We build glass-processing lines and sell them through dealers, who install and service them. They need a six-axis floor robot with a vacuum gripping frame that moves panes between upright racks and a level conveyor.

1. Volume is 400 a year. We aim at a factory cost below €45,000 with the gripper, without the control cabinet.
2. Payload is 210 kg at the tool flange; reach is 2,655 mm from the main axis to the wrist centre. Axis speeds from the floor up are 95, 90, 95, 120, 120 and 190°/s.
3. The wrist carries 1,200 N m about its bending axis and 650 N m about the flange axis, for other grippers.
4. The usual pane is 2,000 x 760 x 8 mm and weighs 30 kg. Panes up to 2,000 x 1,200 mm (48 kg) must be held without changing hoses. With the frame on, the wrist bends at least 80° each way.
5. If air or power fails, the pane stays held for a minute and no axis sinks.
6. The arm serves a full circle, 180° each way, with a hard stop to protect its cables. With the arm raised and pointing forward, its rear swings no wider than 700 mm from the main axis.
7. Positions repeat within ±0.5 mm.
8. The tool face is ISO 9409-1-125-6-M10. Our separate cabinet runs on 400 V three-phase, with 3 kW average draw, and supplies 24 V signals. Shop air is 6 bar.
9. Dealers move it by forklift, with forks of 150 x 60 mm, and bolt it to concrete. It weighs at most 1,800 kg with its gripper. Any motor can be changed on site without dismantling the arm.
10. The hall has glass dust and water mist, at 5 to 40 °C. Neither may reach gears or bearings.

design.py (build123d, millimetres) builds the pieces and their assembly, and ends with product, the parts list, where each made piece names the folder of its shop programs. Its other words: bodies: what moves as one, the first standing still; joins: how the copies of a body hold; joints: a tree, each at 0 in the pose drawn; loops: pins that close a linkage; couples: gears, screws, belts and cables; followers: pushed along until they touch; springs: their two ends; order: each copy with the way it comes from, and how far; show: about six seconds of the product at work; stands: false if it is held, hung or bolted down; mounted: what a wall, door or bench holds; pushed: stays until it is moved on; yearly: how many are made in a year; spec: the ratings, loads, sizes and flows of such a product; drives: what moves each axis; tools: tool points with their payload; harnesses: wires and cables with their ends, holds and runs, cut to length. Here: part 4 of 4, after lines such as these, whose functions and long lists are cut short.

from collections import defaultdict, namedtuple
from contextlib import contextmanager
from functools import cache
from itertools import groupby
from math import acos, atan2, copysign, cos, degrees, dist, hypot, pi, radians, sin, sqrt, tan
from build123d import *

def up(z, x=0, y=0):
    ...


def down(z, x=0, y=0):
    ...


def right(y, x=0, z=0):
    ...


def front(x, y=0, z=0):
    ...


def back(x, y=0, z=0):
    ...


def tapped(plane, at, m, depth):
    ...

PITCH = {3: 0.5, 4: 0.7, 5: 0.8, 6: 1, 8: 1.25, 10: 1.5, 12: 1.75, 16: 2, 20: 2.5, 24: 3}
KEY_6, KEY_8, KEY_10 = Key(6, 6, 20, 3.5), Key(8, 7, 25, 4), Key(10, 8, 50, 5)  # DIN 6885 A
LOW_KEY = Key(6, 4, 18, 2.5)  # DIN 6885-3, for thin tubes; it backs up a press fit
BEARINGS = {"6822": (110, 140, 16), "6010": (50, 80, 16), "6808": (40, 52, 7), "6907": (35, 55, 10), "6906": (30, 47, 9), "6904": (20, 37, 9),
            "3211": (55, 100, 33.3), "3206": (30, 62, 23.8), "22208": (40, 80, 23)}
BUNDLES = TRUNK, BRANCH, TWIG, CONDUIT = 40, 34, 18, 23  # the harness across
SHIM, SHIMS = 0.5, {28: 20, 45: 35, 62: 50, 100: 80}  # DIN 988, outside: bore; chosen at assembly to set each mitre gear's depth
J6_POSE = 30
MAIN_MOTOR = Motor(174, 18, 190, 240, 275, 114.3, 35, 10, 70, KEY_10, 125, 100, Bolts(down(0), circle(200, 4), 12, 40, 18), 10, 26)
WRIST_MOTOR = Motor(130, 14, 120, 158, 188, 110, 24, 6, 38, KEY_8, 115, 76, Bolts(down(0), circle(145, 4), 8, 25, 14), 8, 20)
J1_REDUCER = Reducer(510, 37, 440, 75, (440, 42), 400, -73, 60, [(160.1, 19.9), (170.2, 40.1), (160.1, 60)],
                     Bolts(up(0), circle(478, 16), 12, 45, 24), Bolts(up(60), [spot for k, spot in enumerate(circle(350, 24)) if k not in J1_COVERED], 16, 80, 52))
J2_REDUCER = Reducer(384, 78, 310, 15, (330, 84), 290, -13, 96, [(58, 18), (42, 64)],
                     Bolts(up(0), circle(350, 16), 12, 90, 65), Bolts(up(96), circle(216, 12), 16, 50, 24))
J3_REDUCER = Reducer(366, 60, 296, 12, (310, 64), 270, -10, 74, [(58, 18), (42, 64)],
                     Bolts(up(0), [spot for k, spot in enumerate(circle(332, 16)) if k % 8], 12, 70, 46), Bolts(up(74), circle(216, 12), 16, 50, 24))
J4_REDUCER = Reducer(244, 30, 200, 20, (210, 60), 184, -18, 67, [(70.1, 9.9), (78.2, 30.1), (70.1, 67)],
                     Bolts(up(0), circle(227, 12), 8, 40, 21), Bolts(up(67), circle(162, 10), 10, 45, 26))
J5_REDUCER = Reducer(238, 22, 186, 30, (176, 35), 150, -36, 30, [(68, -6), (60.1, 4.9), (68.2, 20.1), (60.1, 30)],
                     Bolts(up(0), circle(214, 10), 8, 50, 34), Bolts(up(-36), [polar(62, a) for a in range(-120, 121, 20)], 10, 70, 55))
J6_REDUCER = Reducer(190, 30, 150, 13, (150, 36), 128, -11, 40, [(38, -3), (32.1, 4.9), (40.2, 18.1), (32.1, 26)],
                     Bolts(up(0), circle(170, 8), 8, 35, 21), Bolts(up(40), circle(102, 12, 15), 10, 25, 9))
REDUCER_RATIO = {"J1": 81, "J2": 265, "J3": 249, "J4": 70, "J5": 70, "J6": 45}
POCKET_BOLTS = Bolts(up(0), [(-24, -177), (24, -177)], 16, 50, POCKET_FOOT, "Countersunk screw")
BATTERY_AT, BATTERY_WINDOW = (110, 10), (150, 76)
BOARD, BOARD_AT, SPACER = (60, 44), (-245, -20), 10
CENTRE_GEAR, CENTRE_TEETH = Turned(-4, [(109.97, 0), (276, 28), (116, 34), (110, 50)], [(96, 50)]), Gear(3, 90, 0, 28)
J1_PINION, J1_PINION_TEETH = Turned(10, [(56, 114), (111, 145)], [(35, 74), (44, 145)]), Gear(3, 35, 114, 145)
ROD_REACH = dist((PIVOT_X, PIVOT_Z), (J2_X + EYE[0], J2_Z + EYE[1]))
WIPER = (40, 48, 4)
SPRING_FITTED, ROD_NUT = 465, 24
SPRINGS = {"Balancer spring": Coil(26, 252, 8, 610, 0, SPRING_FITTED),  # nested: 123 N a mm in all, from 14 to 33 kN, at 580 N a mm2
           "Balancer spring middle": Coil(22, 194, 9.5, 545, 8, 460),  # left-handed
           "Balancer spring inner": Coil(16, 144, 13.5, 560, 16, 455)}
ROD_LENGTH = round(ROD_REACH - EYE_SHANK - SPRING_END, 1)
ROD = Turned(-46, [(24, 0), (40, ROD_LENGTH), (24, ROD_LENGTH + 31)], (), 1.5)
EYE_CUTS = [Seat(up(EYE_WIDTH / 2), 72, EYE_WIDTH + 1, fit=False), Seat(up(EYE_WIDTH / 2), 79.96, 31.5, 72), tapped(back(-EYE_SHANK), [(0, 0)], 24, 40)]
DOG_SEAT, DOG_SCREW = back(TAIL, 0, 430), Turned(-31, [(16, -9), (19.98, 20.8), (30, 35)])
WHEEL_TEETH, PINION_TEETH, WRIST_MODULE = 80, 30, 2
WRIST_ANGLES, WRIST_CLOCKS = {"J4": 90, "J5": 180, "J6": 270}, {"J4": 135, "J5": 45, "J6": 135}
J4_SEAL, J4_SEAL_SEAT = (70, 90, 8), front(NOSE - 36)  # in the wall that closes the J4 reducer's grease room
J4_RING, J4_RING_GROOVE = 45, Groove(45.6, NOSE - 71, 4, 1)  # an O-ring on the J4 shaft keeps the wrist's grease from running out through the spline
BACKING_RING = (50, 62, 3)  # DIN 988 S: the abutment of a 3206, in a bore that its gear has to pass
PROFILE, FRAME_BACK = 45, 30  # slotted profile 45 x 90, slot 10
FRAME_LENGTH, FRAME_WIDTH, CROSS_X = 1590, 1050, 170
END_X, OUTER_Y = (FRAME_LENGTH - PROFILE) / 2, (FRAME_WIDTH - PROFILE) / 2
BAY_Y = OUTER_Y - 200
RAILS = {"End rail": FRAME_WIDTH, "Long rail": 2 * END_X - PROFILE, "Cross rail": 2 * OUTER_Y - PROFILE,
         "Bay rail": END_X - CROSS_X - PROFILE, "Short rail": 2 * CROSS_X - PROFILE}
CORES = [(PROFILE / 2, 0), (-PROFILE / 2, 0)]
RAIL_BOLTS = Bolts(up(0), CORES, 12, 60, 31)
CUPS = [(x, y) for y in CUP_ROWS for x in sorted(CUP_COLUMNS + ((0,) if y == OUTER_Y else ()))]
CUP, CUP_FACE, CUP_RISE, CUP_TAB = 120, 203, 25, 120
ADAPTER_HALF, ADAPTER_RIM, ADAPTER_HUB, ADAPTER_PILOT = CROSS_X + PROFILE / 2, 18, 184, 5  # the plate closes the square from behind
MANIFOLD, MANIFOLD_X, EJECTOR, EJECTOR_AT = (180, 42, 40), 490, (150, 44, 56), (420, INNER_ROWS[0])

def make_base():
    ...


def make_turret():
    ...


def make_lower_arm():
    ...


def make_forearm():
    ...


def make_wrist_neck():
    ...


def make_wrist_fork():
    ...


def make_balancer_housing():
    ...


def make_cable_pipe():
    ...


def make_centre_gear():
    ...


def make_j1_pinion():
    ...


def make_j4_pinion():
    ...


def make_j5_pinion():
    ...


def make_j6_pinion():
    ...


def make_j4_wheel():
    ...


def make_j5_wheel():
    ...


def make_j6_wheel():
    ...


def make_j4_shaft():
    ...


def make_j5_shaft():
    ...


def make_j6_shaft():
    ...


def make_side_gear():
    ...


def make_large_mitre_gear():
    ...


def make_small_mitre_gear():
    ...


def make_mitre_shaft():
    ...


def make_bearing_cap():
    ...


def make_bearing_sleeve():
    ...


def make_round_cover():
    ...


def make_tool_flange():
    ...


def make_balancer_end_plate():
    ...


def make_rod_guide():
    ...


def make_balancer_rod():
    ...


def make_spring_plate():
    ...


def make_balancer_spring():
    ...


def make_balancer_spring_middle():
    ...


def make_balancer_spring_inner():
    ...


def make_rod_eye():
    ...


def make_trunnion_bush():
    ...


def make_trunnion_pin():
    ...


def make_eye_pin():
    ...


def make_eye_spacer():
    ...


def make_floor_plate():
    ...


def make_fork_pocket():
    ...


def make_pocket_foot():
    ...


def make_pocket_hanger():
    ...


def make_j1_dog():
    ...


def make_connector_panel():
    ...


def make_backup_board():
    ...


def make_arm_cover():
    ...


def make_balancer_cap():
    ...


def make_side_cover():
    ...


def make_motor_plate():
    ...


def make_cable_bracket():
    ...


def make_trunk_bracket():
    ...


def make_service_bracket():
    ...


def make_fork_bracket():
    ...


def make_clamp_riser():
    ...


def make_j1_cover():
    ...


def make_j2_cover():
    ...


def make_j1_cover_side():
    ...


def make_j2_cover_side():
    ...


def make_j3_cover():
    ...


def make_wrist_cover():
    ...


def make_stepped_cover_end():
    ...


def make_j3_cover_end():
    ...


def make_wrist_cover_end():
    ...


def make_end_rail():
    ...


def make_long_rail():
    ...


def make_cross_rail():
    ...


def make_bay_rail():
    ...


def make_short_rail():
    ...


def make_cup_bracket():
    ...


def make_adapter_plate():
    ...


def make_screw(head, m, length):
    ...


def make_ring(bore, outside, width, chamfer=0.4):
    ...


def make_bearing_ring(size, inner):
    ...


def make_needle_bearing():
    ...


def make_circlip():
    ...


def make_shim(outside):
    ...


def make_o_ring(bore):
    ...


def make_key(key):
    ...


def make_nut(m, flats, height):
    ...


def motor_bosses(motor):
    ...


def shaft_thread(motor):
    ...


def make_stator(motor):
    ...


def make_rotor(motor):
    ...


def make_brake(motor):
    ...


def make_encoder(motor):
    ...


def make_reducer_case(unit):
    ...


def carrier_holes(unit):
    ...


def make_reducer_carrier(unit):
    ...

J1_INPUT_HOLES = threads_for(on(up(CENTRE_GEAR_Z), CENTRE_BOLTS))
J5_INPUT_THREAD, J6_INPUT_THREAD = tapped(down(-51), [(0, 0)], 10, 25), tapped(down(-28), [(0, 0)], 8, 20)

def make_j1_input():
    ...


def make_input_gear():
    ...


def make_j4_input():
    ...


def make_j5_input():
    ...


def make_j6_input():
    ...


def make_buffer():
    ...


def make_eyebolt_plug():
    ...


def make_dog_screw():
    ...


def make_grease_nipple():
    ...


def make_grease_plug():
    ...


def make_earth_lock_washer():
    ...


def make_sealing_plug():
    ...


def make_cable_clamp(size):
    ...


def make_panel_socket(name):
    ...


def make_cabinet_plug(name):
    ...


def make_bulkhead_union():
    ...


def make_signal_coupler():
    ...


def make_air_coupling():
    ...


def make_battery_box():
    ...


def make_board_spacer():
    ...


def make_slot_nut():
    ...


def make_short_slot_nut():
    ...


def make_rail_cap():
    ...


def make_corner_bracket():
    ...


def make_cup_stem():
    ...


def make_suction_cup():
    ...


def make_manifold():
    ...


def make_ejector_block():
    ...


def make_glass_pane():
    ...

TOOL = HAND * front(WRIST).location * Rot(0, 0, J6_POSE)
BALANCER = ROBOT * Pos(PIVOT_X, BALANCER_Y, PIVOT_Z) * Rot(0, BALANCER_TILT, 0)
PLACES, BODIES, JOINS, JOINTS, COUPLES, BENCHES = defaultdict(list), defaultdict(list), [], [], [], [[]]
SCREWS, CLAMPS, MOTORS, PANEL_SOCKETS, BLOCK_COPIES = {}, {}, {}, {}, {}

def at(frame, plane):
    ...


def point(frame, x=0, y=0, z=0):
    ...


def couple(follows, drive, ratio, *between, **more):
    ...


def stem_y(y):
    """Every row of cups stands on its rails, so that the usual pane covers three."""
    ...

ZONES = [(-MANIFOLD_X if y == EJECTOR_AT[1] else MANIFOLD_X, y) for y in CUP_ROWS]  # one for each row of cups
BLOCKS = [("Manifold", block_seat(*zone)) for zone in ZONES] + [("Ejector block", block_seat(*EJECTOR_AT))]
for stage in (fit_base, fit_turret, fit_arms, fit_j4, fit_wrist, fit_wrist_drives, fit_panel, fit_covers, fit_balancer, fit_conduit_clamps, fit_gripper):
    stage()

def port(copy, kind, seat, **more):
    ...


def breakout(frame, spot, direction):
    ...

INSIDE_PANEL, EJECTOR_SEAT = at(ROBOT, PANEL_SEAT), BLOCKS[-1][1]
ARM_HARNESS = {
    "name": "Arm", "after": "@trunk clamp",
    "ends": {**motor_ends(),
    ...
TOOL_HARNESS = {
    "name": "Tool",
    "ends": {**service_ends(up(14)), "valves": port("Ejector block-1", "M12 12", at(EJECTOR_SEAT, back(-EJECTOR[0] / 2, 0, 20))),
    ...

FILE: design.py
BATTERY_HARNESS = {
    "name": "Battery", "after": "Backup board-1",
    "ends": {"cells": port("Battery box-1", "lead", at(INSIDE_PANEL, back(BATTERY_AT[0] - 74, -15, -20))), "board": {"board": "Backup board-1", "ref": "J1"}},
    "holds": {"pad": {"by": "tape", "on": "Connector panel-1"} | breakout(INSIDE_PANEL, (-90, -45, -2), (-1, 0, 0))},
    "runs": [{"via": ["cells", 140, "pad", 160, "board"], "cover": "twisted"}],
    "wires": [["BAT", "cells.1", "board.1", "AWG24 red", 0.01], ["0V", "cells.2", "board.2", "AWG24 black", 0.01]]}


LANE, CROSSING = 11, CROSS_X + 13  # between hoses; where they are held on the cross rails
CENTRE_LANES = {BAY_Y: (2, 1), 0: (-1, -2), -BAY_Y: (-4, -3)}  # counted from the adapter's upper or lower edge, along which the inner rows' hoses cross the frame


def rail_pad(spot, direction):
    """A sticky pad on the rail that lies nearest."""
    def gap(name, place):
        p = (place.inverse() * TOOL * Pos(*spot)).position
        return max(abs(p.X) - PROFILE, abs(p.Y) - PROFILE / 2, abs(p.Z) - RAILS[name] / 2)

    _, rail = min((gap(name, place), f"{name}-{k}") for name in RAILS for k, place in enumerate(PLACES[name], 1))
    return {"by": "tape", "on": rail} | breakout(TOOL, spot, (*direction, 0))


def hose(name, start, end, *between):
    """Between its ends come points of the frame and pads; each free length rounds the corners of its way."""
    run, holds, spots = ["a"], {}, [start["at"]]
    for item in (*between, end):
        if not isinstance(item, dict):
            spots.append(point(TOOL, *item))
            continue
        label, path = "b" if item is end else f"pad {len(holds) + 1}", [*spots, item["at"]]
        run += [round(0.75 * sum(map(dist, path, path[1:])) + 0.25 * dist(path[0], path[-1]) + 1), *spots[1:], label]
        holds, spots = holds | ({} if item is end else {label: item}), [item["at"]]
    return {"name": name, "ends": {"a": start, "b": end}, "holds": holds, "runs": [run], "cables": [{"kind": "clear PU hose 6x4", "d": 6, "from": "a", "to": "b"}]}


def end_port(copy, seat, length, end, across, height):
    return port(copy, "fitting", at(seat, (front if end > 0 else back)(end * length / 2, across, height)))


def zone_hose(k, x, y, seat):
    """From the ejector block to a row's manifold: along the block's own rail, or round by the end rail."""
    under, rail_y, line = FRAME_BACK - 3.5, EJECTOR_AT[1], y - (PROFILE + MANIFOLD[2]) / 2
    if y == rail_y:
        start, end = port("Ejector block-1", "fitting", at(EJECTOR_SEAT, right(-EJECTOR[1] / 2, -50, 16))), (0, 32)
        spots = [(EJECTOR_AT[0] - 60, line, -12), *[rail_pad((along, ADAPTER_HALF + 3 * LANE, under), (-1, 0)) for along in (CROSSING, -CROSSING)], (-300, line - 10, under)]
    else:
        t, height, lane = (1 if y > rail_y else -1), {1: 12, 3: 44, 4: 28}[k], END_X + (10 if y else -10)
        start, end = end_port("Ejector block-1", EJECTOR_SEAT, EJECTOR[0], 1, -12, height), (-12, 20)
        start_y, count = rail_y - PROFILE / 2 - height, round(abs(y - rail_y) / 250)
        pads = [rail_pad((lane, start_y + (line - start_y) * (n + 0.5) / count, under), (0, t)) for n in range(count)]
        spots = [(END_X - 40, start_y, under - 5), *pads, (END_X - 40, line, under - 5), (END_X - 120, line, under - 5)]
    return hose(f"Zone {k}", start, end_port(BLOCK_COPIES[k], seat, MANIFOLD[0], 1, *end), *spots)


def round_adapter(s, y, rank):
    """An inner row's way from one bay to the other. It keeps close to the rails, where the wrist's conduit can't catch it."""
    count, under = CENTRE_LANES[y][rank], FRAME_BACK - 3.5
    over, side = LANE * count + copysign(ADAPTER_HALF, count), ADAPTER_HALF + 3.5
    if y:
        halves = [[(t * (CROSSING + 50 + LANE * rank), over, under), rail_pad((t * CROSSING, over, under), (-s, 0))] for t in (s, -s)]
    else:
        halves = [[rail_pad((t * side, -110, FRAME_BACK + LANE * (rank + 1)), (0, -s * t)), (t * (side - LANE * count), over, under),
                   rail_pad((t * (2 * CROSS_X - CROSSING), over, under), (-s, 0))] for t in (s, -s)]
    return [(s * 330, y - 36, under - 6) if y else (s * (side + 5), -36 - LANE * rank, FRAME_BACK + LANE), *halves[0], *halves[1][::-1]]


def cup_hoses(k, x, y, seat):
    """From a row's manifold to its cups: those beyond its own bay have a lane each on the rail's back."""
    under, s, hoses = FRAME_BACK - 3.5, (1 if x > 0 else -1), []
    far = sorted((cup_x for cup_x, cup_y in CUPS if cup_y == y and cup_x * s <= 0), key=abs)
    for n, (cup_x, cup_y) in enumerate(CUPS, 1):
        if cup_y != y:
            continue
        end = 1 if cup_x > x else -1
        if cup_x in far:
            rank = far.index(cup_x)
            outlet, lane = (-12, 8 + 12 * rank), y + 10 - LANE * rank
            stations = (-390, -600) if y in CENTRE_LANES else (CROSSING, -CROSSING, -390, -600)
            spots = [*[rail_pad((s * along, lane, under), (end, 0)) for along in stations if along > s * cup_x + 100], (cup_x - end * 35, y + 25, 10)]
            if y not in CENTRE_LANES:
                spots.insert(0, (s * 290, (y - 35 + lane) / 2, under - 4))
            elif rank:
                spots = [*round_adapter(s, y, rank), (-s * (330 if y else 205), lane, under), *spots]
            elif y < 0:  # this stem stands on the hose's own side of the rail; a pad further in leaves room for the bend
                spots = [*round_adapter(s, y, rank)[:-2], rail_pad((s * (CROSSING - 2 * CROSS_X), LANE * CENTRE_LANES[y][rank] - ADAPTER_HALF, under), (-s, 0))]
            else:
                spots = [*round_adapter(s, y, rank), (cup_x + end * 25, y, 12) if y else (cup_x - end * 15, -15, 8)]
        else:
            outlet, spots = (6, 12), [(cup_x - end * 70, y - 36, under), (cup_x - end * 25, y, 12)]
        stem = port(f"Cup stem-{n}", "fitting", at(PLACES["Cup stem"][n - 1], down(-30)))
        hoses.append(hose(f"Cup {n}", end_port(BLOCK_COPIES[k], seat, MANIFOLD[0], end, *outlet), stem, *spots, (cup_x, stem_y(y), under - 10)))
    return hoses


VACUUM_HOSES = [line for k, (zone, (_, seat)) in enumerate(zip(ZONES, BLOCKS), 1) for line in (zone_hose(k, *zone, seat), *cup_hoses(k, *zone, seat))]
HARNESSES = [ARM_HARNESS, BATTERY_HARNESS, TOOL_HARNESS, *VACUUM_HOSES]


def placed(name, piece):
    return [place * piece for place in PLACES[name]]


if __name__ == "__main__":
    assembly = Compound(children=[
        *placed("Floor plate", make_floor_plate()),  # Floor plate
        *placed("Base", make_base()),  # Base
        *placed("Cable clamp 40", make_cable_clamp(40)),  # Cable clamp 40
        *placed("Earth lock washer", make_earth_lock_washer()),  # Earth lock washer
        *placed("Grease plug", make_grease_plug()),  # Grease plug
        *placed("Pocket foot", make_pocket_foot()),  # Pocket foot
        *placed("Fork pocket", make_fork_pocket()),  # Fork pocket
        *placed("Cable pipe", make_cable_pipe()),  # Cable pipe
        *placed("J1 reducer case", make_reducer_case(J1_REDUCER)),  # J1 reducer case
        *placed("J1 reducer carrier", make_reducer_carrier(J1_REDUCER)),  # J1 reducer carrier
        *placed("J1 reducer input", make_j1_input()),  # J1 reducer input
        *placed("Centre gear", make_centre_gear()),  # Centre gear
        *placed("Bearing 6822 inner", make_bearing_ring("6822", True)),  # Bearing 6822 inner
        *placed("Bearing 6822 outer", make_bearing_ring("6822", False)),  # Bearing 6822 outer
        *placed("Dowel 12x50", make_ring(0, 12, 50, 1.5)),  # Dowel 12x50
        *placed("Turret", make_turret()),  # Turret
        *placed("Lip seal", make_ring(90, 110, 8)),  # Lip seal
        *placed("Sealing plug", make_sealing_plug()),  # Sealing plug
        *placed("Cable clamp 34", make_cable_clamp(34)),  # Cable clamp 34
        *placed("Cable clamp 18", make_cable_clamp(18)),  # Cable clamp 18
        *placed("Cable clamp 23", make_cable_clamp(CONDUIT)),  # Cable clamp 23
        *placed("Main motor stator", make_stator(MAIN_MOTOR)),  # Main motor stator
        *placed("Main motor brake", make_brake(MAIN_MOTOR)),  # Main motor brake
        *placed("Main motor encoder", make_encoder(MAIN_MOTOR)),  # Main motor encoder
        *placed("Main motor rotor", make_rotor(MAIN_MOTOR)),  # Main motor rotor
        *placed("O-ring 125", make_o_ring(125)),  # O-ring 125
        *placed("Key 10x50", make_key(KEY_10)),  # Key 10x50
        *placed("J1 pinion", make_j1_pinion()),  # J1 pinion
        *placed("End washer M10", make_ring(10.5, 43, 3)),  # End washer M10
        *placed("J2 reducer case", make_reducer_case(J2_REDUCER)),  # J2 reducer case
        *placed("J2 reducer carrier", make_reducer_carrier(J2_REDUCER)),  # J2 reducer carrier
        *placed("J2 reducer input", make_input_gear()),  # J2 reducer input
        *placed("Buffer", make_buffer()),  # Buffer
        *placed("Grease nipple", make_grease_nipple()),  # Grease nipple
        *placed("J1 dog", make_j1_dog()),  # J1 dog
        *placed("Dog screw", make_dog_screw()),  # Dog screw
        *placed("Lower arm", make_lower_arm()),  # Lower arm
        *placed("Forearm", make_forearm()),  # Forearm
        *placed("J3 reducer case", make_reducer_case(J3_REDUCER)),  # J3 reducer case
        *placed("J3 reducer carrier", make_reducer_carrier(J3_REDUCER)),  # J3 reducer carrier
        *placed("J3 reducer input", make_input_gear()),  # J3 reducer input
        *placed("Arm cover", make_arm_cover()),  # Arm cover
        *placed("Eyebolt plug", make_eyebolt_plug()),  # Eyebolt plug
        *placed("Cable bracket", make_cable_bracket()),  # Cable bracket
        *placed("Service bracket", make_service_bracket()),  # Service bracket
        *placed("Clamp riser", make_clamp_riser()),  # Clamp riser
        *placed("Fork bracket", make_fork_bracket()),  # Fork bracket
        *placed("Signal coupler", make_signal_coupler()),  # Signal coupler
        *placed("Bulkhead union", make_bulkhead_union()),  # Bulkhead union
        *placed("J4 seal", make_ring(*J4_SEAL)),  # J4 seal
        *placed("J4 reducer case", make_reducer_case(J4_REDUCER)),  # J4 reducer case
        *placed("J4 reducer carrier", make_reducer_carrier(J4_REDUCER)),  # J4 reducer carrier
        *placed("J4 reducer input", make_j4_input()),  # J4 reducer input
        *placed("J4 shaft", make_j4_shaft()),  # J4 shaft
        *placed("Key 6x20", make_key(KEY_6)),  # Key 6x20
        *placed("Key 6x18", make_key(LOW_KEY)),  # Key 6x18
        *placed("J4 wheel", make_j4_wheel()),  # J4 wheel
        *placed("Bearing 6010 inner", make_bearing_ring("6010", True)),  # Bearing 6010 inner
        *placed("Bearing 6010 outer", make_bearing_ring("6010", False)),  # Bearing 6010 outer
        *placed("O-ring 45", make_o_ring(J4_RING)),  # O-ring 45
        *placed("J5 shaft", make_j5_shaft()),  # J5 shaft
        *placed("J5 wheel", make_j5_wheel()),  # J5 wheel
        *placed("Bearing 6907 inner", make_bearing_ring("6907", True)),  # Bearing 6907 inner
        *placed("Bearing 6907 outer", make_bearing_ring("6907", False)),  # Bearing 6907 outer
        *placed("J6 shaft", make_j6_shaft()),  # J6 shaft
        *placed("J6 wheel", make_j6_wheel()),  # J6 wheel
        *placed("Bearing 6808 inner", make_bearing_ring("6808", True)),  # Bearing 6808 inner
        *placed("Bearing 6808 outer", make_bearing_ring("6808", False)),  # Bearing 6808 outer
        *placed("Bearing 6904 inner", make_bearing_ring("6904", True)),  # Bearing 6904 inner
        *placed("Bearing 6904 outer", make_bearing_ring("6904", False)),  # Bearing 6904 outer
        *placed("Needle bearing", make_needle_bearing()),  # Needle bearing
        *placed("Circlip", make_circlip()),  # Circlip
        *placed("Dowel 8x20", make_ring(0, 8, 20, 1)),  # Dowel 8x20
        *placed("Motor plate", make_motor_plate()),  # Motor plate
        *placed("Wrist motor stator", make_stator(WRIST_MOTOR)),  # Wrist motor stator
        *placed("Wrist motor brake", make_brake(WRIST_MOTOR)),  # Wrist motor brake
        *placed("Wrist motor encoder", make_encoder(WRIST_MOTOR)),  # Wrist motor encoder
        *placed("Wrist motor rotor", make_rotor(WRIST_MOTOR)),  # Wrist motor rotor
        *placed("O-ring 115", make_o_ring(115)),  # O-ring 115
        *placed("Key 8x25", make_key(KEY_8)),  # Key 8x25
        *placed("J4 pinion", make_j4_pinion()),  # J4 pinion
        *placed("End washer M8", make_ring(8.4, 30, 3)),  # End washer M8
        *placed("J5 pinion", make_j5_pinion()),  # J5 pinion
        *placed("J6 pinion", make_j6_pinion()),  # J6 pinion
        *placed("Wrist neck", make_wrist_neck()),  # Wrist neck
        *placed("Large mitre gear", make_large_mitre_gear()),  # Large mitre gear
        *placed("Bearing 3211 inner", make_bearing_ring("3211", True)),  # Bearing 3211 inner
        *placed("Bearing 3211 outer", make_bearing_ring("3211", False)),  # Bearing 3211 outer
        *placed("Bearing 6906 inner", make_bearing_ring("6906", True)),  # Bearing 6906 inner
        *placed("Bearing 6906 outer", make_bearing_ring("6906", False)),  # Bearing 6906 outer
        *placed("Small mitre gear", make_small_mitre_gear()),  # Small mitre gear
        *placed("Bearing sleeve", make_bearing_sleeve()),  # Bearing sleeve
        *placed("Wrist fork", make_wrist_fork()),  # Wrist fork
        *placed("Mitre shaft", make_mitre_shaft()),  # Mitre shaft
        *placed("Bearing 3206 inner", make_bearing_ring("3206", True)),  # Bearing 3206 inner
        *placed("Bearing 3206 outer", make_bearing_ring("3206", False)),  # Bearing 3206 outer
        *placed("Backing ring", make_ring(*BACKING_RING, 0)),  # Backing ring
        *placed("Shim 28", make_shim(28)),  # Shim 28
        *placed("Shim 45", make_shim(45)),  # Shim 45
        *placed("Shim 62", make_shim(62)),  # Shim 62
        *placed("Shim 100", make_shim(100)),  # Shim 100
        *placed("Bearing cap", make_bearing_cap()),  # Bearing cap
        *placed("Side gear", make_side_gear()),  # Side gear
        *placed("Side cover", make_side_cover()),  # Side cover
        *placed("J5 reducer case", make_reducer_case(J5_REDUCER)),  # J5 reducer case
        *placed("J5 reducer carrier", make_reducer_carrier(J5_REDUCER)),  # J5 reducer carrier
        *placed("J5 reducer input", make_j5_input()),  # J5 reducer input
        *placed("Round cover", make_round_cover()),  # Round cover
        *placed("J6 reducer case", make_reducer_case(J6_REDUCER)),  # J6 reducer case
        *placed("J6 reducer carrier", make_reducer_carrier(J6_REDUCER)),  # J6 reducer carrier
        *placed("J6 reducer input", make_j6_input()),  # J6 reducer input
        *placed("Tool flange", make_tool_flange()),  # Tool flange
        *placed("Connector panel", make_connector_panel()),  # Connector panel
        *placed("Trunk bracket", make_trunk_bracket()),  # Trunk bracket
        *placed("Power socket", make_panel_socket("power")),  # Power socket
        *placed("Panel socket", make_panel_socket("encoder")),  # Panel socket
        *placed("Air coupling", make_air_coupling()),  # Air coupling
        *placed("Coupling nut", make_nut(16, 24, 8)),  # Coupling nut
        *placed("Battery box", make_battery_box()),  # Battery box
        *placed("Board spacer", make_board_spacer()),  # Board spacer
        *placed("Backup board", make_backup_board()),  # Backup board
        *placed("Power plug", make_cabinet_plug("power")),  # Power plug
        *placed("Cabinet plug", make_cabinet_plug("encoder")),  # Cabinet plug
        *placed("J1 cover", make_j1_cover()),  # J1 cover
        *placed("J1 cover side", make_j1_cover_side()),  # J1 cover side
        *placed("Stepped cover end", make_stepped_cover_end()),  # Stepped cover end
        *placed("J2 cover", make_j2_cover()),  # J2 cover
        *placed("J2 cover side", make_j2_cover_side()),  # J2 cover side
        *placed("J3 cover", make_j3_cover()),  # J3 cover
        *placed("J3 cover end", make_j3_cover_end()),  # J3 cover end
        *placed("Wrist cover", make_wrist_cover()),  # Wrist cover
        *placed("Wrist cover end", make_wrist_cover_end()),  # Wrist cover end
        *placed("Pocket hanger", make_pocket_hanger()),  # Pocket hanger
        *placed("Balancer housing", make_balancer_housing()),  # Balancer housing
        *placed("Trunnion bush", make_trunnion_bush()),  # Trunnion bush
        *placed("Balancer end plate", make_balancer_end_plate()),  # Balancer end plate
        *placed("Rod guide", make_rod_guide()),  # Rod guide
        *placed("Rod wiper", make_ring(*WIPER)),  # Rod wiper
        *placed("Balancer rod", make_balancer_rod()),  # Balancer rod
        *placed("Rod eye", make_rod_eye()),  # Rod eye
        *placed("Bearing 22208 inner", make_bearing_ring("22208", True)),  # Bearing 22208 inner
        *placed("Bearing 22208 outer", make_bearing_ring("22208", False)),  # Bearing 22208 outer
        *placed("Balancer spring", make_balancer_spring()),  # Balancer spring
        *placed("Balancer spring middle", make_balancer_spring_middle()),  # Balancer spring middle
        *placed("Balancer spring inner", make_balancer_spring_inner()),  # Balancer spring inner
        *placed("Spring plate", make_spring_plate()),  # Spring plate
        *placed("Rod nut", make_nut(24, 36, ROD_NUT)),  # Rod nut
        *placed("Balancer cap", make_balancer_cap()),  # Balancer cap
        *placed("Trunnion pin", make_trunnion_pin()),  # Trunnion pin
        *placed("Eye spacer", make_eye_spacer()),  # Eye spacer
        *placed("Eye pin", make_eye_pin()),  # Eye pin
        *placed("Dowel 10x20", make_ring(0, 10, 20, 1)),  # Dowel 10x20

        *placed("Adapter plate", make_adapter_plate()),  # Adapter plate
        *placed("Cross rail", make_cross_rail()),  # Cross rail
        *placed("Slot nut", make_slot_nut()),  # Slot nut
        *placed("Short rail", make_short_rail()),  # Short rail
        *placed("Bay rail", make_bay_rail()),  # Bay rail
        *placed("Short slot nut", make_short_slot_nut()),  # Short slot nut
        *placed("Long rail", make_long_rail()),  # Long rail
        *placed("End rail", make_end_rail()),  # End rail
        *placed("Rail cap", make_rail_cap()),  # Rail cap
        *placed("Corner bracket", make_corner_bracket()),  # Corner bracket
        *placed("Manifold", make_manifold()),  # Manifold
        *placed("Ejector block", make_ejector_block()),  # Ejector block
        *placed("Cup bracket", make_cup_bracket()),  # Cup bracket
        *placed("Cup stem", make_cup_stem()),  # Cup stem
        *placed("Stem nut", make_nut(12, 18, 6)),  # Stem nut
        *placed("Suction cup", make_suction_cup()),  # Suction cup
        *placed("Glass pane", make_glass_pane()),  # Glass pane
        *placed("Screw M6x16", make_screw("Screw", 6, 16)),  # Screw M6x16
        *placed("Screw M6x8", make_screw("Screw", 6, 8)),  # Screw M6x8
        *placed("Screw M20x50", make_screw("Screw", 20, 50)),  # Screw M20x50
        *placed("Countersunk screw M16x50", make_screw("Countersunk screw", 16, 50)),  # Countersunk screw M16x50
        *placed("Countersunk screw M6x25", make_screw("Countersunk screw", 6, 25)),  # Countersunk screw M6x25
        *placed("Countersunk screw M8x30", make_screw("Countersunk screw", 8, 30)),  # Countersunk screw M8x30
        *placed("Screw M6x60", make_screw("Screw", 6, 60)),  # Screw M6x60
        *placed("Screw M12x45", make_screw("Screw", 12, 45)),  # Screw M12x45
        *placed("Screw M8x30", make_screw("Screw", 8, 30)),  # Screw M8x30
        *placed("Screw M16x80", make_screw("Screw", 16, 80)),  # Screw M16x80
        *placed("Screw M10x25", make_screw("Screw", 10, 25)),  # Screw M10x25
        *placed("Screw M12x40", make_screw("Screw", 12, 40)),  # Screw M12x40
        *placed("Screw M12x90", make_screw("Screw", 12, 90)),  # Screw M12x90
        *placed("Screw M10x60", make_screw("Screw", 10, 60)),  # Screw M10x60
        *placed("Screw M16x50", make_screw("Screw", 16, 50)),  # Screw M16x50
        *placed("Screw M12x70", make_screw("Screw", 12, 70)),  # Screw M12x70
        *placed("Button screw M6x12", make_screw("Button screw", 6, 12)),  # Button screw M6x12
        *placed("Screw M8x20", make_screw("Screw", 8, 20)),  # Screw M8x20
        *placed("Screw M8x40", make_screw("Screw", 8, 40)),  # Screw M8x40
        *placed("Screw M8x70", make_screw("Screw", 8, 70)),  # Screw M8x70
        *placed("Screw M8x25", make_screw("Screw", 8, 25)),  # Screw M8x25
        *placed("Screw M8x50", make_screw("Screw", 8, 50)),  # Screw M8x50
        *placed("Screw M10x70", make_screw("Screw", 10, 70)),  # Screw M10x70
        *placed("Screw M8x35", make_screw("Screw", 8, 35)),  # Screw M8x35
        *placed("Screw M10x45", make_screw("Screw", 10, 45)),  # Screw M10x45
        *placed("Screw M4x8", make_screw("Screw", 4, 8)),  # Screw M4x8
        *placed("Screw M5x12", make_screw("Screw", 5, 12)),  # Screw M5x12
        *placed("Screw M3x6", make_screw("Screw", 3, 6)),  # Screw M3x6
        *placed("Button screw M6x10", make_screw("Button screw", 6, 10)),  # Button screw M6x10
        *placed("Screw M12x35", make_screw("Screw", 12, 35)),  # Screw M12x35
        *placed("Screw M10x35", make_screw("Screw", 10, 35)),  # Screw M10x35
        *placed("Screw M12x60", make_screw("Screw", 12, 60)),  # Screw M12x60
        *placed("Button screw M8x20", make_screw("Button screw", 8, 20)),  # Button screw M8x20
        *placed("Button screw M8x16", make_screw("Button screw", 8, 16)),  # Button screw M8x16
    ])

# ---------------------------------------------------------------- the product
YELLOW, STEEL, ZINC, ALUMINIUM = "#f2b80c paint", "steel", "zinc steel", "aluminium"
MADE = [("ductile iron", YELLOW, ["Base", "Turret", "Lower arm", "Wrist neck", "Wrist fork", "Balancer housing"]),
        ("aluminium A356", YELLOW, ["Forearm"]),
        ("aluminium 6061-T6", YELLOW, ["Motor plate", "Round cover", "Clamp riser"]),
        ("aluminium 6061-T6", ALUMINIUM, ["Adapter plate"]),
        ("aluminium 6063-T6", ALUMINIUM, list(RAILS)),
        ("mild steel S235", YELLOW, ["Floor plate", "Balancer end plate", "Connector panel", "Arm cover", "Balancer cap", "Side cover", "Cable bracket", "Trunk bracket", "Service bracket",
                                     "Fork bracket"]),
        ("structural steel S355", ZINC, ["Fork pocket", "Pocket foot", "Pocket hanger", "J1 dog", "Cup bracket"]),
        ("steel DC01", YELLOW, ["J1 cover", "J2 cover", "J3 cover", "Wrist cover", "J1 cover side", "J2 cover side", "Stepped cover end", "J3 cover end", "Wrist cover end"]),
        ("case-hardening steel 16MnCr5", STEEL, ["Centre gear", "J1 pinion", "J4 pinion", "J5 pinion", "J6 pinion", "J4 wheel", "J5 wheel", "J6 wheel",
                                                 "Side gear", "Large mitre gear", "Small mitre gear", "Mitre shaft"]),
        ("steel C45", STEEL, ["Cable pipe", "Bearing cap", "Bearing sleeve", "Spring plate", "J4 shaft", "J5 shaft", "J6 shaft"]),
        ("steel C45", "blackened steel", ["Tool flange", "Eye spacer"]),
        ("alloy steel 42CrMo4", "blackened steel", ["Rod eye"]),
        ("alloy steel 42CrMo4", YELLOW, ["Trunnion pin", "Eye pin"]),
        ("alloy steel 42CrMo4", STEEL, ["Balancer rod"]),
        ("phosphor bronze", "bronze", ["Rod guide", "Trunnion bush"]),
        ("spring steel", "black paint", list(SPRINGS)),
        ("FR4", "green plastic", ["Backup board"])]


def female(*groups):
    return [{"male": False, "d": holes.tap[0], "pitch": PITCH[holes.tap[0]], "from": point(holes.plane.location, *spot), "to": point(holes.plane.location, *spot, -holes.tap[1])}
            for holes in groups if holes.tap for spot in holes.at]


def thread(male, d, start, end):
    return {"male": male, "d": d, "pitch": PITCH[d], "from": [0, 0, start], "to": [0, 0, end]}


def unit(name, finish, grams, threads=(), material="steel C45"):
    return {"bought": name, "finish": finish, "material": material, "grams": grams} | ({"threads": list(threads)} if threads else {})


PIECES = {name: {"folder": name.lower().replace(" ", "_"), "material": material, "finish": finish} for material, finish, names in MADE for name in names}
PIECES["Balancer rod"]["threads"] = [thread(True, 24, ROD_LENGTH, ROD.outside[-1][1]), thread(True, 24, -10, ROD.start)]
PIECES["Rod eye"]["threads"] = female(EYE_CUTS[-1])
for name, (head, m, length) in SCREWS.items():
    PIECES[name] = {"bought": {"Screw": "ISO4762", "Button screw": "ISO7380", "Countersunk screw": "ISO10642"}[head] + f" M{m}x{length}",
                    "finish": "blackened steel" if head == "Screw" and (m, length) != RAIL_BOLTS[2:4] else ZINC}
for kind, size, rating, grams in (("Main", MAIN_MOTOR, "5.5 kW, 30 Nm and 12 A at stall,", (17500, 7000, 3900, 600)), ("Wrist", WRIST_MOTOR, "2.5 kW, 9.5 Nm and 5.5 A at stall,", (5800, 2200, 1600, 400))):
    name = f"AC servo motor 400 V {rating} 4000 rpm at most, with 90 V holding brake, thermal protector and absolute encoder"
    PIECES |= {f"{kind} motor stator": unit(name, YELLOW, grams[0], female(*motor_bosses(size))), f"{kind} motor rotor": unit(name, STEEL, grams[1], female(shaft_thread(size))),
               f"{kind} motor brake": unit(name, "black paint", grams[2]), f"{kind} motor encoder": unit(name, "#c0281e plastic", grams[3], material="PBT-GF30"),
               f"O-ring {size.seal}": {"bought": f"ORING {size.seal}x3", "material": "rubber NBR", "finish": "black rubber"}}
for axis, size, rating, kilos, feed in (("J1", J1_REDUCER, "hollow, 4900", (52, 62, 6), [J1_INPUT_HOLES]), ("J2", J2_REDUCER, "7000", (38, 52, 1), []),
                                        ("J3", J3_REDUCER, "5900", (25, 33, 1), []), ("J4", J4_REDUCER, "hollow, 1470", (7, 13, 1.5), []),
                                        ("J5", J5_REDUCER, "1400", (6.5, 6.5, 1), [J5_INPUT_THREAD]), ("J6", J6_REDUCER, "780", (4, 4.5, 0.3), [J6_INPUT_THREAD])):
    name = f"two-stage cycloidal reducer, {rating} Nm, ratio {REDUCER_RATIO[axis]}, with output bearings and seal"
    PIECES |= {f"{axis} reducer case": unit(name, YELLOW, 1000 * kilos[0]), f"{axis} reducer carrier": unit(name, YELLOW, 1000 * kilos[1], female(carrier_holes(size))),
               f"{axis} reducer input": unit(name, STEEL, 1000 * kilos[2], female(*feed))}
for size, (bore, outside, width) in BEARINGS.items():
    kind = {"60": "sealed ball", "69": "sealed ball", "32": "double-row angular-contact ball", "22": "sealed spherical roller"}.get(size[:2], "ball")
    PIECES |= {f"Bearing {size} {ring}": {"bought": f"{kind} bearing {size}, {bore} x {outside} x {width}", "material": "bearing steel 100Cr6", "finish": STEEL} for ring in ("inner", "outer")}
PIECES |= {f"Key {k.width}x{k.length}": {"bought": f"parallel key DIN 6885 A {k.width} x {k.height} x {k.length}", "material": "steel C45", "finish": STEEL} for k in (LOW_KEY, KEY_6, KEY_8, KEY_10)}
PIECES |= {f"Cable clamp {size}": unit(f"split cable clamp {size} with rubber liner", "#f2b80c plastic", 2 * size, material="PA6") for size in BUNDLES}
PIECES |= {f"Dowel {size}": {"bought": f"ISO2338 {size}"} for size in ("8x20", "10x20", "12x50")}
PIECES |= {f"Shim {d}": {"bought": f"shim ring DIN 988 {bore} x {d} x {SHIM}", "material": "steel DC01", "finish": STEEL} for d, bore in SHIMS.items()}
PIECES |= {
    "End washer M8": unit("hardened washer 8.4 x 30 x 3", STEEL, 15), "End washer M10": unit("hardened washer 10.5 x 43 x 3", STEEL, 32),
    "Lip seal": unit("radial shaft seal DIN 3760 90 x 110 x 8", "black rubber", 45, material="rubber NBR"),
    "J4 seal": unit("radial shaft seal DIN 3760 70 x 90 x 8", "black rubber", 35, material="rubber NBR"),
    f"O-ring {J4_RING}": {"bought": f"ORING {J4_RING}x3", "material": "rubber NBR", "finish": "black rubber"},
    "Rod wiper": unit("press-in rod wiper 40 x 48 x 4", "black rubber", 6, material="rubber NBR"),
    "Needle bearing": unit("sealed drawn-cup needle bearing HK 2016-2RS, 20 x 26 x 16", STEEL, 15, material="bearing steel 100Cr6"),
    "Circlip": unit("medium-duty spiral retaining ring for a shaft of 20, 0.79 thick", "blackened steel", 0.7, material="spring steel") | {"flexible": True},
    "Backing ring": unit("hardened support washer DIN 988 S 50 x 62 x 3", STEEL, 25, material="spring steel"),
    "Buffer": unit("urethane stop buffer 80 x 40 x 20 on a steel back, 95 Shore A", "#f2b80c plastic", 150, material="TPU"),
    "Dog screw": unit("shoulder screw ISO 7379 20 x 30, M16, class 12.9", "blackened steel", 150, [thread(True, *DOG_SCREW.outside[0], DOG_SCREW.start)]),
    "Eyebolt plug": unit("flanged blanking screw M20", "black plastic", 12, [thread(True, 20, 0, -12)], "PA6"),
    "Countersunk screw M16x50": unit("countersunk socket screw ISO 10642, M16 x 50, class 10.9", ZINC, 90, [thread(True, 16, -10, -POCKET_BOLTS.length)]),
    "Grease nipple": unit("grease nipple DIN 71412 A M6", ZINC, 3, [thread(True, 6, 0, -5.5)]),
    "Grease plug": {"bought": "ISO4026 M8x10", "finish": YELLOW}, "Sealing plug": unit("ball expander plug 6 with barbed sleeve", STEEL, 2),
    "Earth lock washer": unit("toothed lock washer DIN 6797 A 6.4", ZINC, 0.3, material="spring steel"),
    "Rod nut": unit("prevailing-torque nut ISO 7042 M24, class 10", ZINC, 125, [thread(False, 24, 0, ROD_NUT)]),
    "Power socket": unit("heavy-duty panel socket size 24 B with six crimp modules: 12 x 40 A 690 V, 16 x 16 A 500 V, 12 x 10 A and a leading earth", YELLOW, 420, material="aluminium A380"),
    "Power plug": unit("heavy-duty hood plug size 24 B on the cabinet's cable", YELLOW, 750, material="aluminium A380"),
    "Panel socket": unit("heavy-duty panel socket size 10 B with crimp insert, 42 x 10 A 250 V", YELLOW, 220, material="aluminium A380"),
    "Cabinet plug": unit("heavy-duty hood plug size 10 B on the cabinet's cable", YELLOW, 380, material="aluminium A380"),
    "Air coupling": unit("bulkhead air coupling M16 with hose tail, 10 bar", YELLOW, 330, [thread(True, 16, 0, -22)], "brass C360"),
    "Bulkhead union": unit("push-in bulkhead union 8 to 6, M16, 10 bar", "chrome", 35, [thread(True, 16, 0, -20)], "brass C360"),
    "Signal coupler": unit("bulkhead coupler M12, 12 poles, 30 V 1.5 A, M16 body", "chrome", 30, [thread(True, 16, 0, -13)], "brass C360"),
    "Coupling nut": {"bought": "ISO4035 M16"}, "Stem nut": {"bought": "ISO4035 M12"},
    "Battery box": unit("panel battery box with four alkaline D cells, 6 V", "black plastic", 700, material="ABS"),
    "Board spacer": unit("hexagon spacer M3 x 10, male and female", "brass", 2, [thread(True, 3, 0, -4), thread(False, 3, SPACER, SPACER - 6)], "brass C360"),
    "Slot nut": unit("slot nut, slot 10, two M8", ZINC, 85, female(tapped(up(-1), CORES, 8, 12.5))),
    "Short slot nut": unit("slot nut, slot 10, M8", ZINC, 25, [thread(False, 8, -1, -13.5)]),
    "Rail cap": unit("end cap for profile 45 x 90", "#d5d7d9 plastic", 10, material="PA6"),
    "Corner bracket": unit("die-cast corner bracket 86 x 86 x 86, slot 10", ALUMINIUM, 330, material="aluminium A380"),
    "Cup stem": unit("spring plunger M12 for suction cups, with flow valve and push-in fitting 6", "chrome", 85, [thread(True, 12, 0, -16), thread(True, 10, CUP_FACE - CUP_TAB - 22, CUP_FACE - CUP_TAB - 12)], "stainless steel 304"),
    "Suction cup": unit(f"flat suction cup {CUP} with M10 insert", "black rubber", 100, [thread(False, 10, -22, -12)], "rubber NBR"),
    "Manifold": unit("vacuum manifold with 0.2 l reservoir, one inlet and five push-in outlets 6, a spare one plugged", ALUMINIUM, 280, material="aluminium 6061-T6"),
    "Ejector block": unit("four-zone vacuum ejector block 24 V 10 W with a latching solenoid valve, a check valve and a vacuum switch for each zone", ALUMINIUM, 650, material="aluminium 6061-T6"),
    "Glass pane": unit("float glass 2000 x 760 x 8", "clear", 30400, material="glass") | {"prop": True}}

SPUR, J1_SPUR = WHEEL_TEETH / PINION_TEETH, CENTRE_TEETH.teeth / J1_PINION_TEETH.teeth
couple("centre gear", "J1", -REDUCER_RATIO["J1"], "J1 reducer input-1", "J1 reducer carrier-1", unit=True)
couple("J1 rotor", "centre gear", J1_SPUR, "J1 pinion-1", "Centre gear-1")
couple("J2 rotor", "J2", REDUCER_RATIO["J2"], "J2 reducer input-1", "J2 reducer carrier-1", unit=True)
couple("J3 rotor", "J3", REDUCER_RATIO["J3"], "J3 reducer input-1", "J3 reducer carrier-1", unit=True)
couple("J4 shaft", "J4", -REDUCER_RATIO["J4"], "J4 reducer input-1", "J4 reducer carrier-1", unit=True)
couple("J5 input", "J5", -REDUCER_RATIO["J5"], "J5 reducer input-1", "J5 reducer case-1", unit=True)
couple("J5 shaft", "J5 input", 1, "Large mitre gear-1", "Large mitre gear-2")  # J4 carries it round too
couple("J6 input", "J6", REDUCER_RATIO["J6"], "J6 reducer input-1", "J6 reducer carrier-1", unit=True)
couple("lay shaft", "J6 input", -1, "Mitre shaft-2", "Small mitre gear-2")
couple("cross shaft", "lay shaft", -1, "Side gear-1", "Side gear-2")
couple("J6 shaft", "cross shaft", 1, "Small mitre gear-1", "Mitre shaft-1")  # J4 and J5 add their turns to it
for axis in WRIST_ANGLES:
    couple(f"{axis} rotor", f"{axis} shaft", -SPUR, f"{axis} pinion-1", f"{axis} wheel-1")

RATINGS = {"J1": (4900, 12000, 95), "J2": (6400, 16000, 90), "J3": (5900, 14700, 95), "J4": (1400, 3500, 120), "J5": (1400, 3500, 120), "J6": (780, 1950, 190)}
ARM_KG, FLOOR_PLATE_KG, POCKETS_KG, GRIPPER_KG, PANE_KG = 1240, 160, 38, 62, 30

product = {
    "name": "Six-axis glass-handling robot", "yearly": 400, "pieces": PIECES, "bodies": dict(BODIES), "joins": JOINS, "joints": JOINTS, "couples": COUPLES,
    "loops": [{"between": ["rod", "lower arm"], "at": point(BALANCER, ROD_REACH), "axis": [0, 1, 0]}],
    "followers": [{"joint": "dog", "between": ["J1 dog-1", "Base-1"], "pushed": True}],
    "springs": [{"copy": f"{name}-1", "from": ["balancer", point(PLACES[name][0], z=coil.fitted)], "to": ["rod", point(PLACES[name][0])]} for name, coil in SPRINGS.items()],
    "drives": [{"joint": axis, "by": [MOTORS[axis][0][0], MOTORS[axis][0][-1]], "rated": rated, "peak": peak, "speed": speed, "brake": True}
               | ({"with": f"J{int(axis[1]) - 1}"} if axis in ("J5", "J6") else {}) for axis, (rated, peak, speed) in RATINGS.items()],  # J6's motor turns with J4 too
    "tools": [{"on": "Tool flange-1", "at": point(TOOL), "payload_kg": 210}],
    "harnesses": HARNESSES, "order": BENCHES[0], "stands": False, "mounted": ["Floor plate-1"],
    "show": [{"move": {"J6": -J6_POSE, "J2": 15, "J3": 20}, "seconds": 1},
             {"move": {"J2": 45, "J3": 0, "J5": -45}, "seconds": 1.2},
             {"move": {"J1": 90, "J2": -25, "J3": -15, "J5": -10}, "seconds": 1.4},
             {"move": {"J2": 20, "J3": -5, "J4": 15, "J5": 25, "J6": -45}, "seconds": 1.2},
             {"move": dict.fromkeys(RATINGS, 0), "seconds": 1.4}],
    "spec": {"grams": 1000 * (ARM_KG + FLOOR_PLATE_KG + POCKETS_KG + GRIPPER_KG + PANE_KG), "volts": 400, "watts": 3000, "mates": [["Tool flange-1", "PCD 125"]],
             # from the couplings the air goes on by hose to the ejectors, and their vacuum to the cups
             "flows": [{"of": "air", "bar": 6, "in": point(place, z=178), "out": point(place, z=-20), "bore": 4} for place in PLACES["Air coupling"]]}}
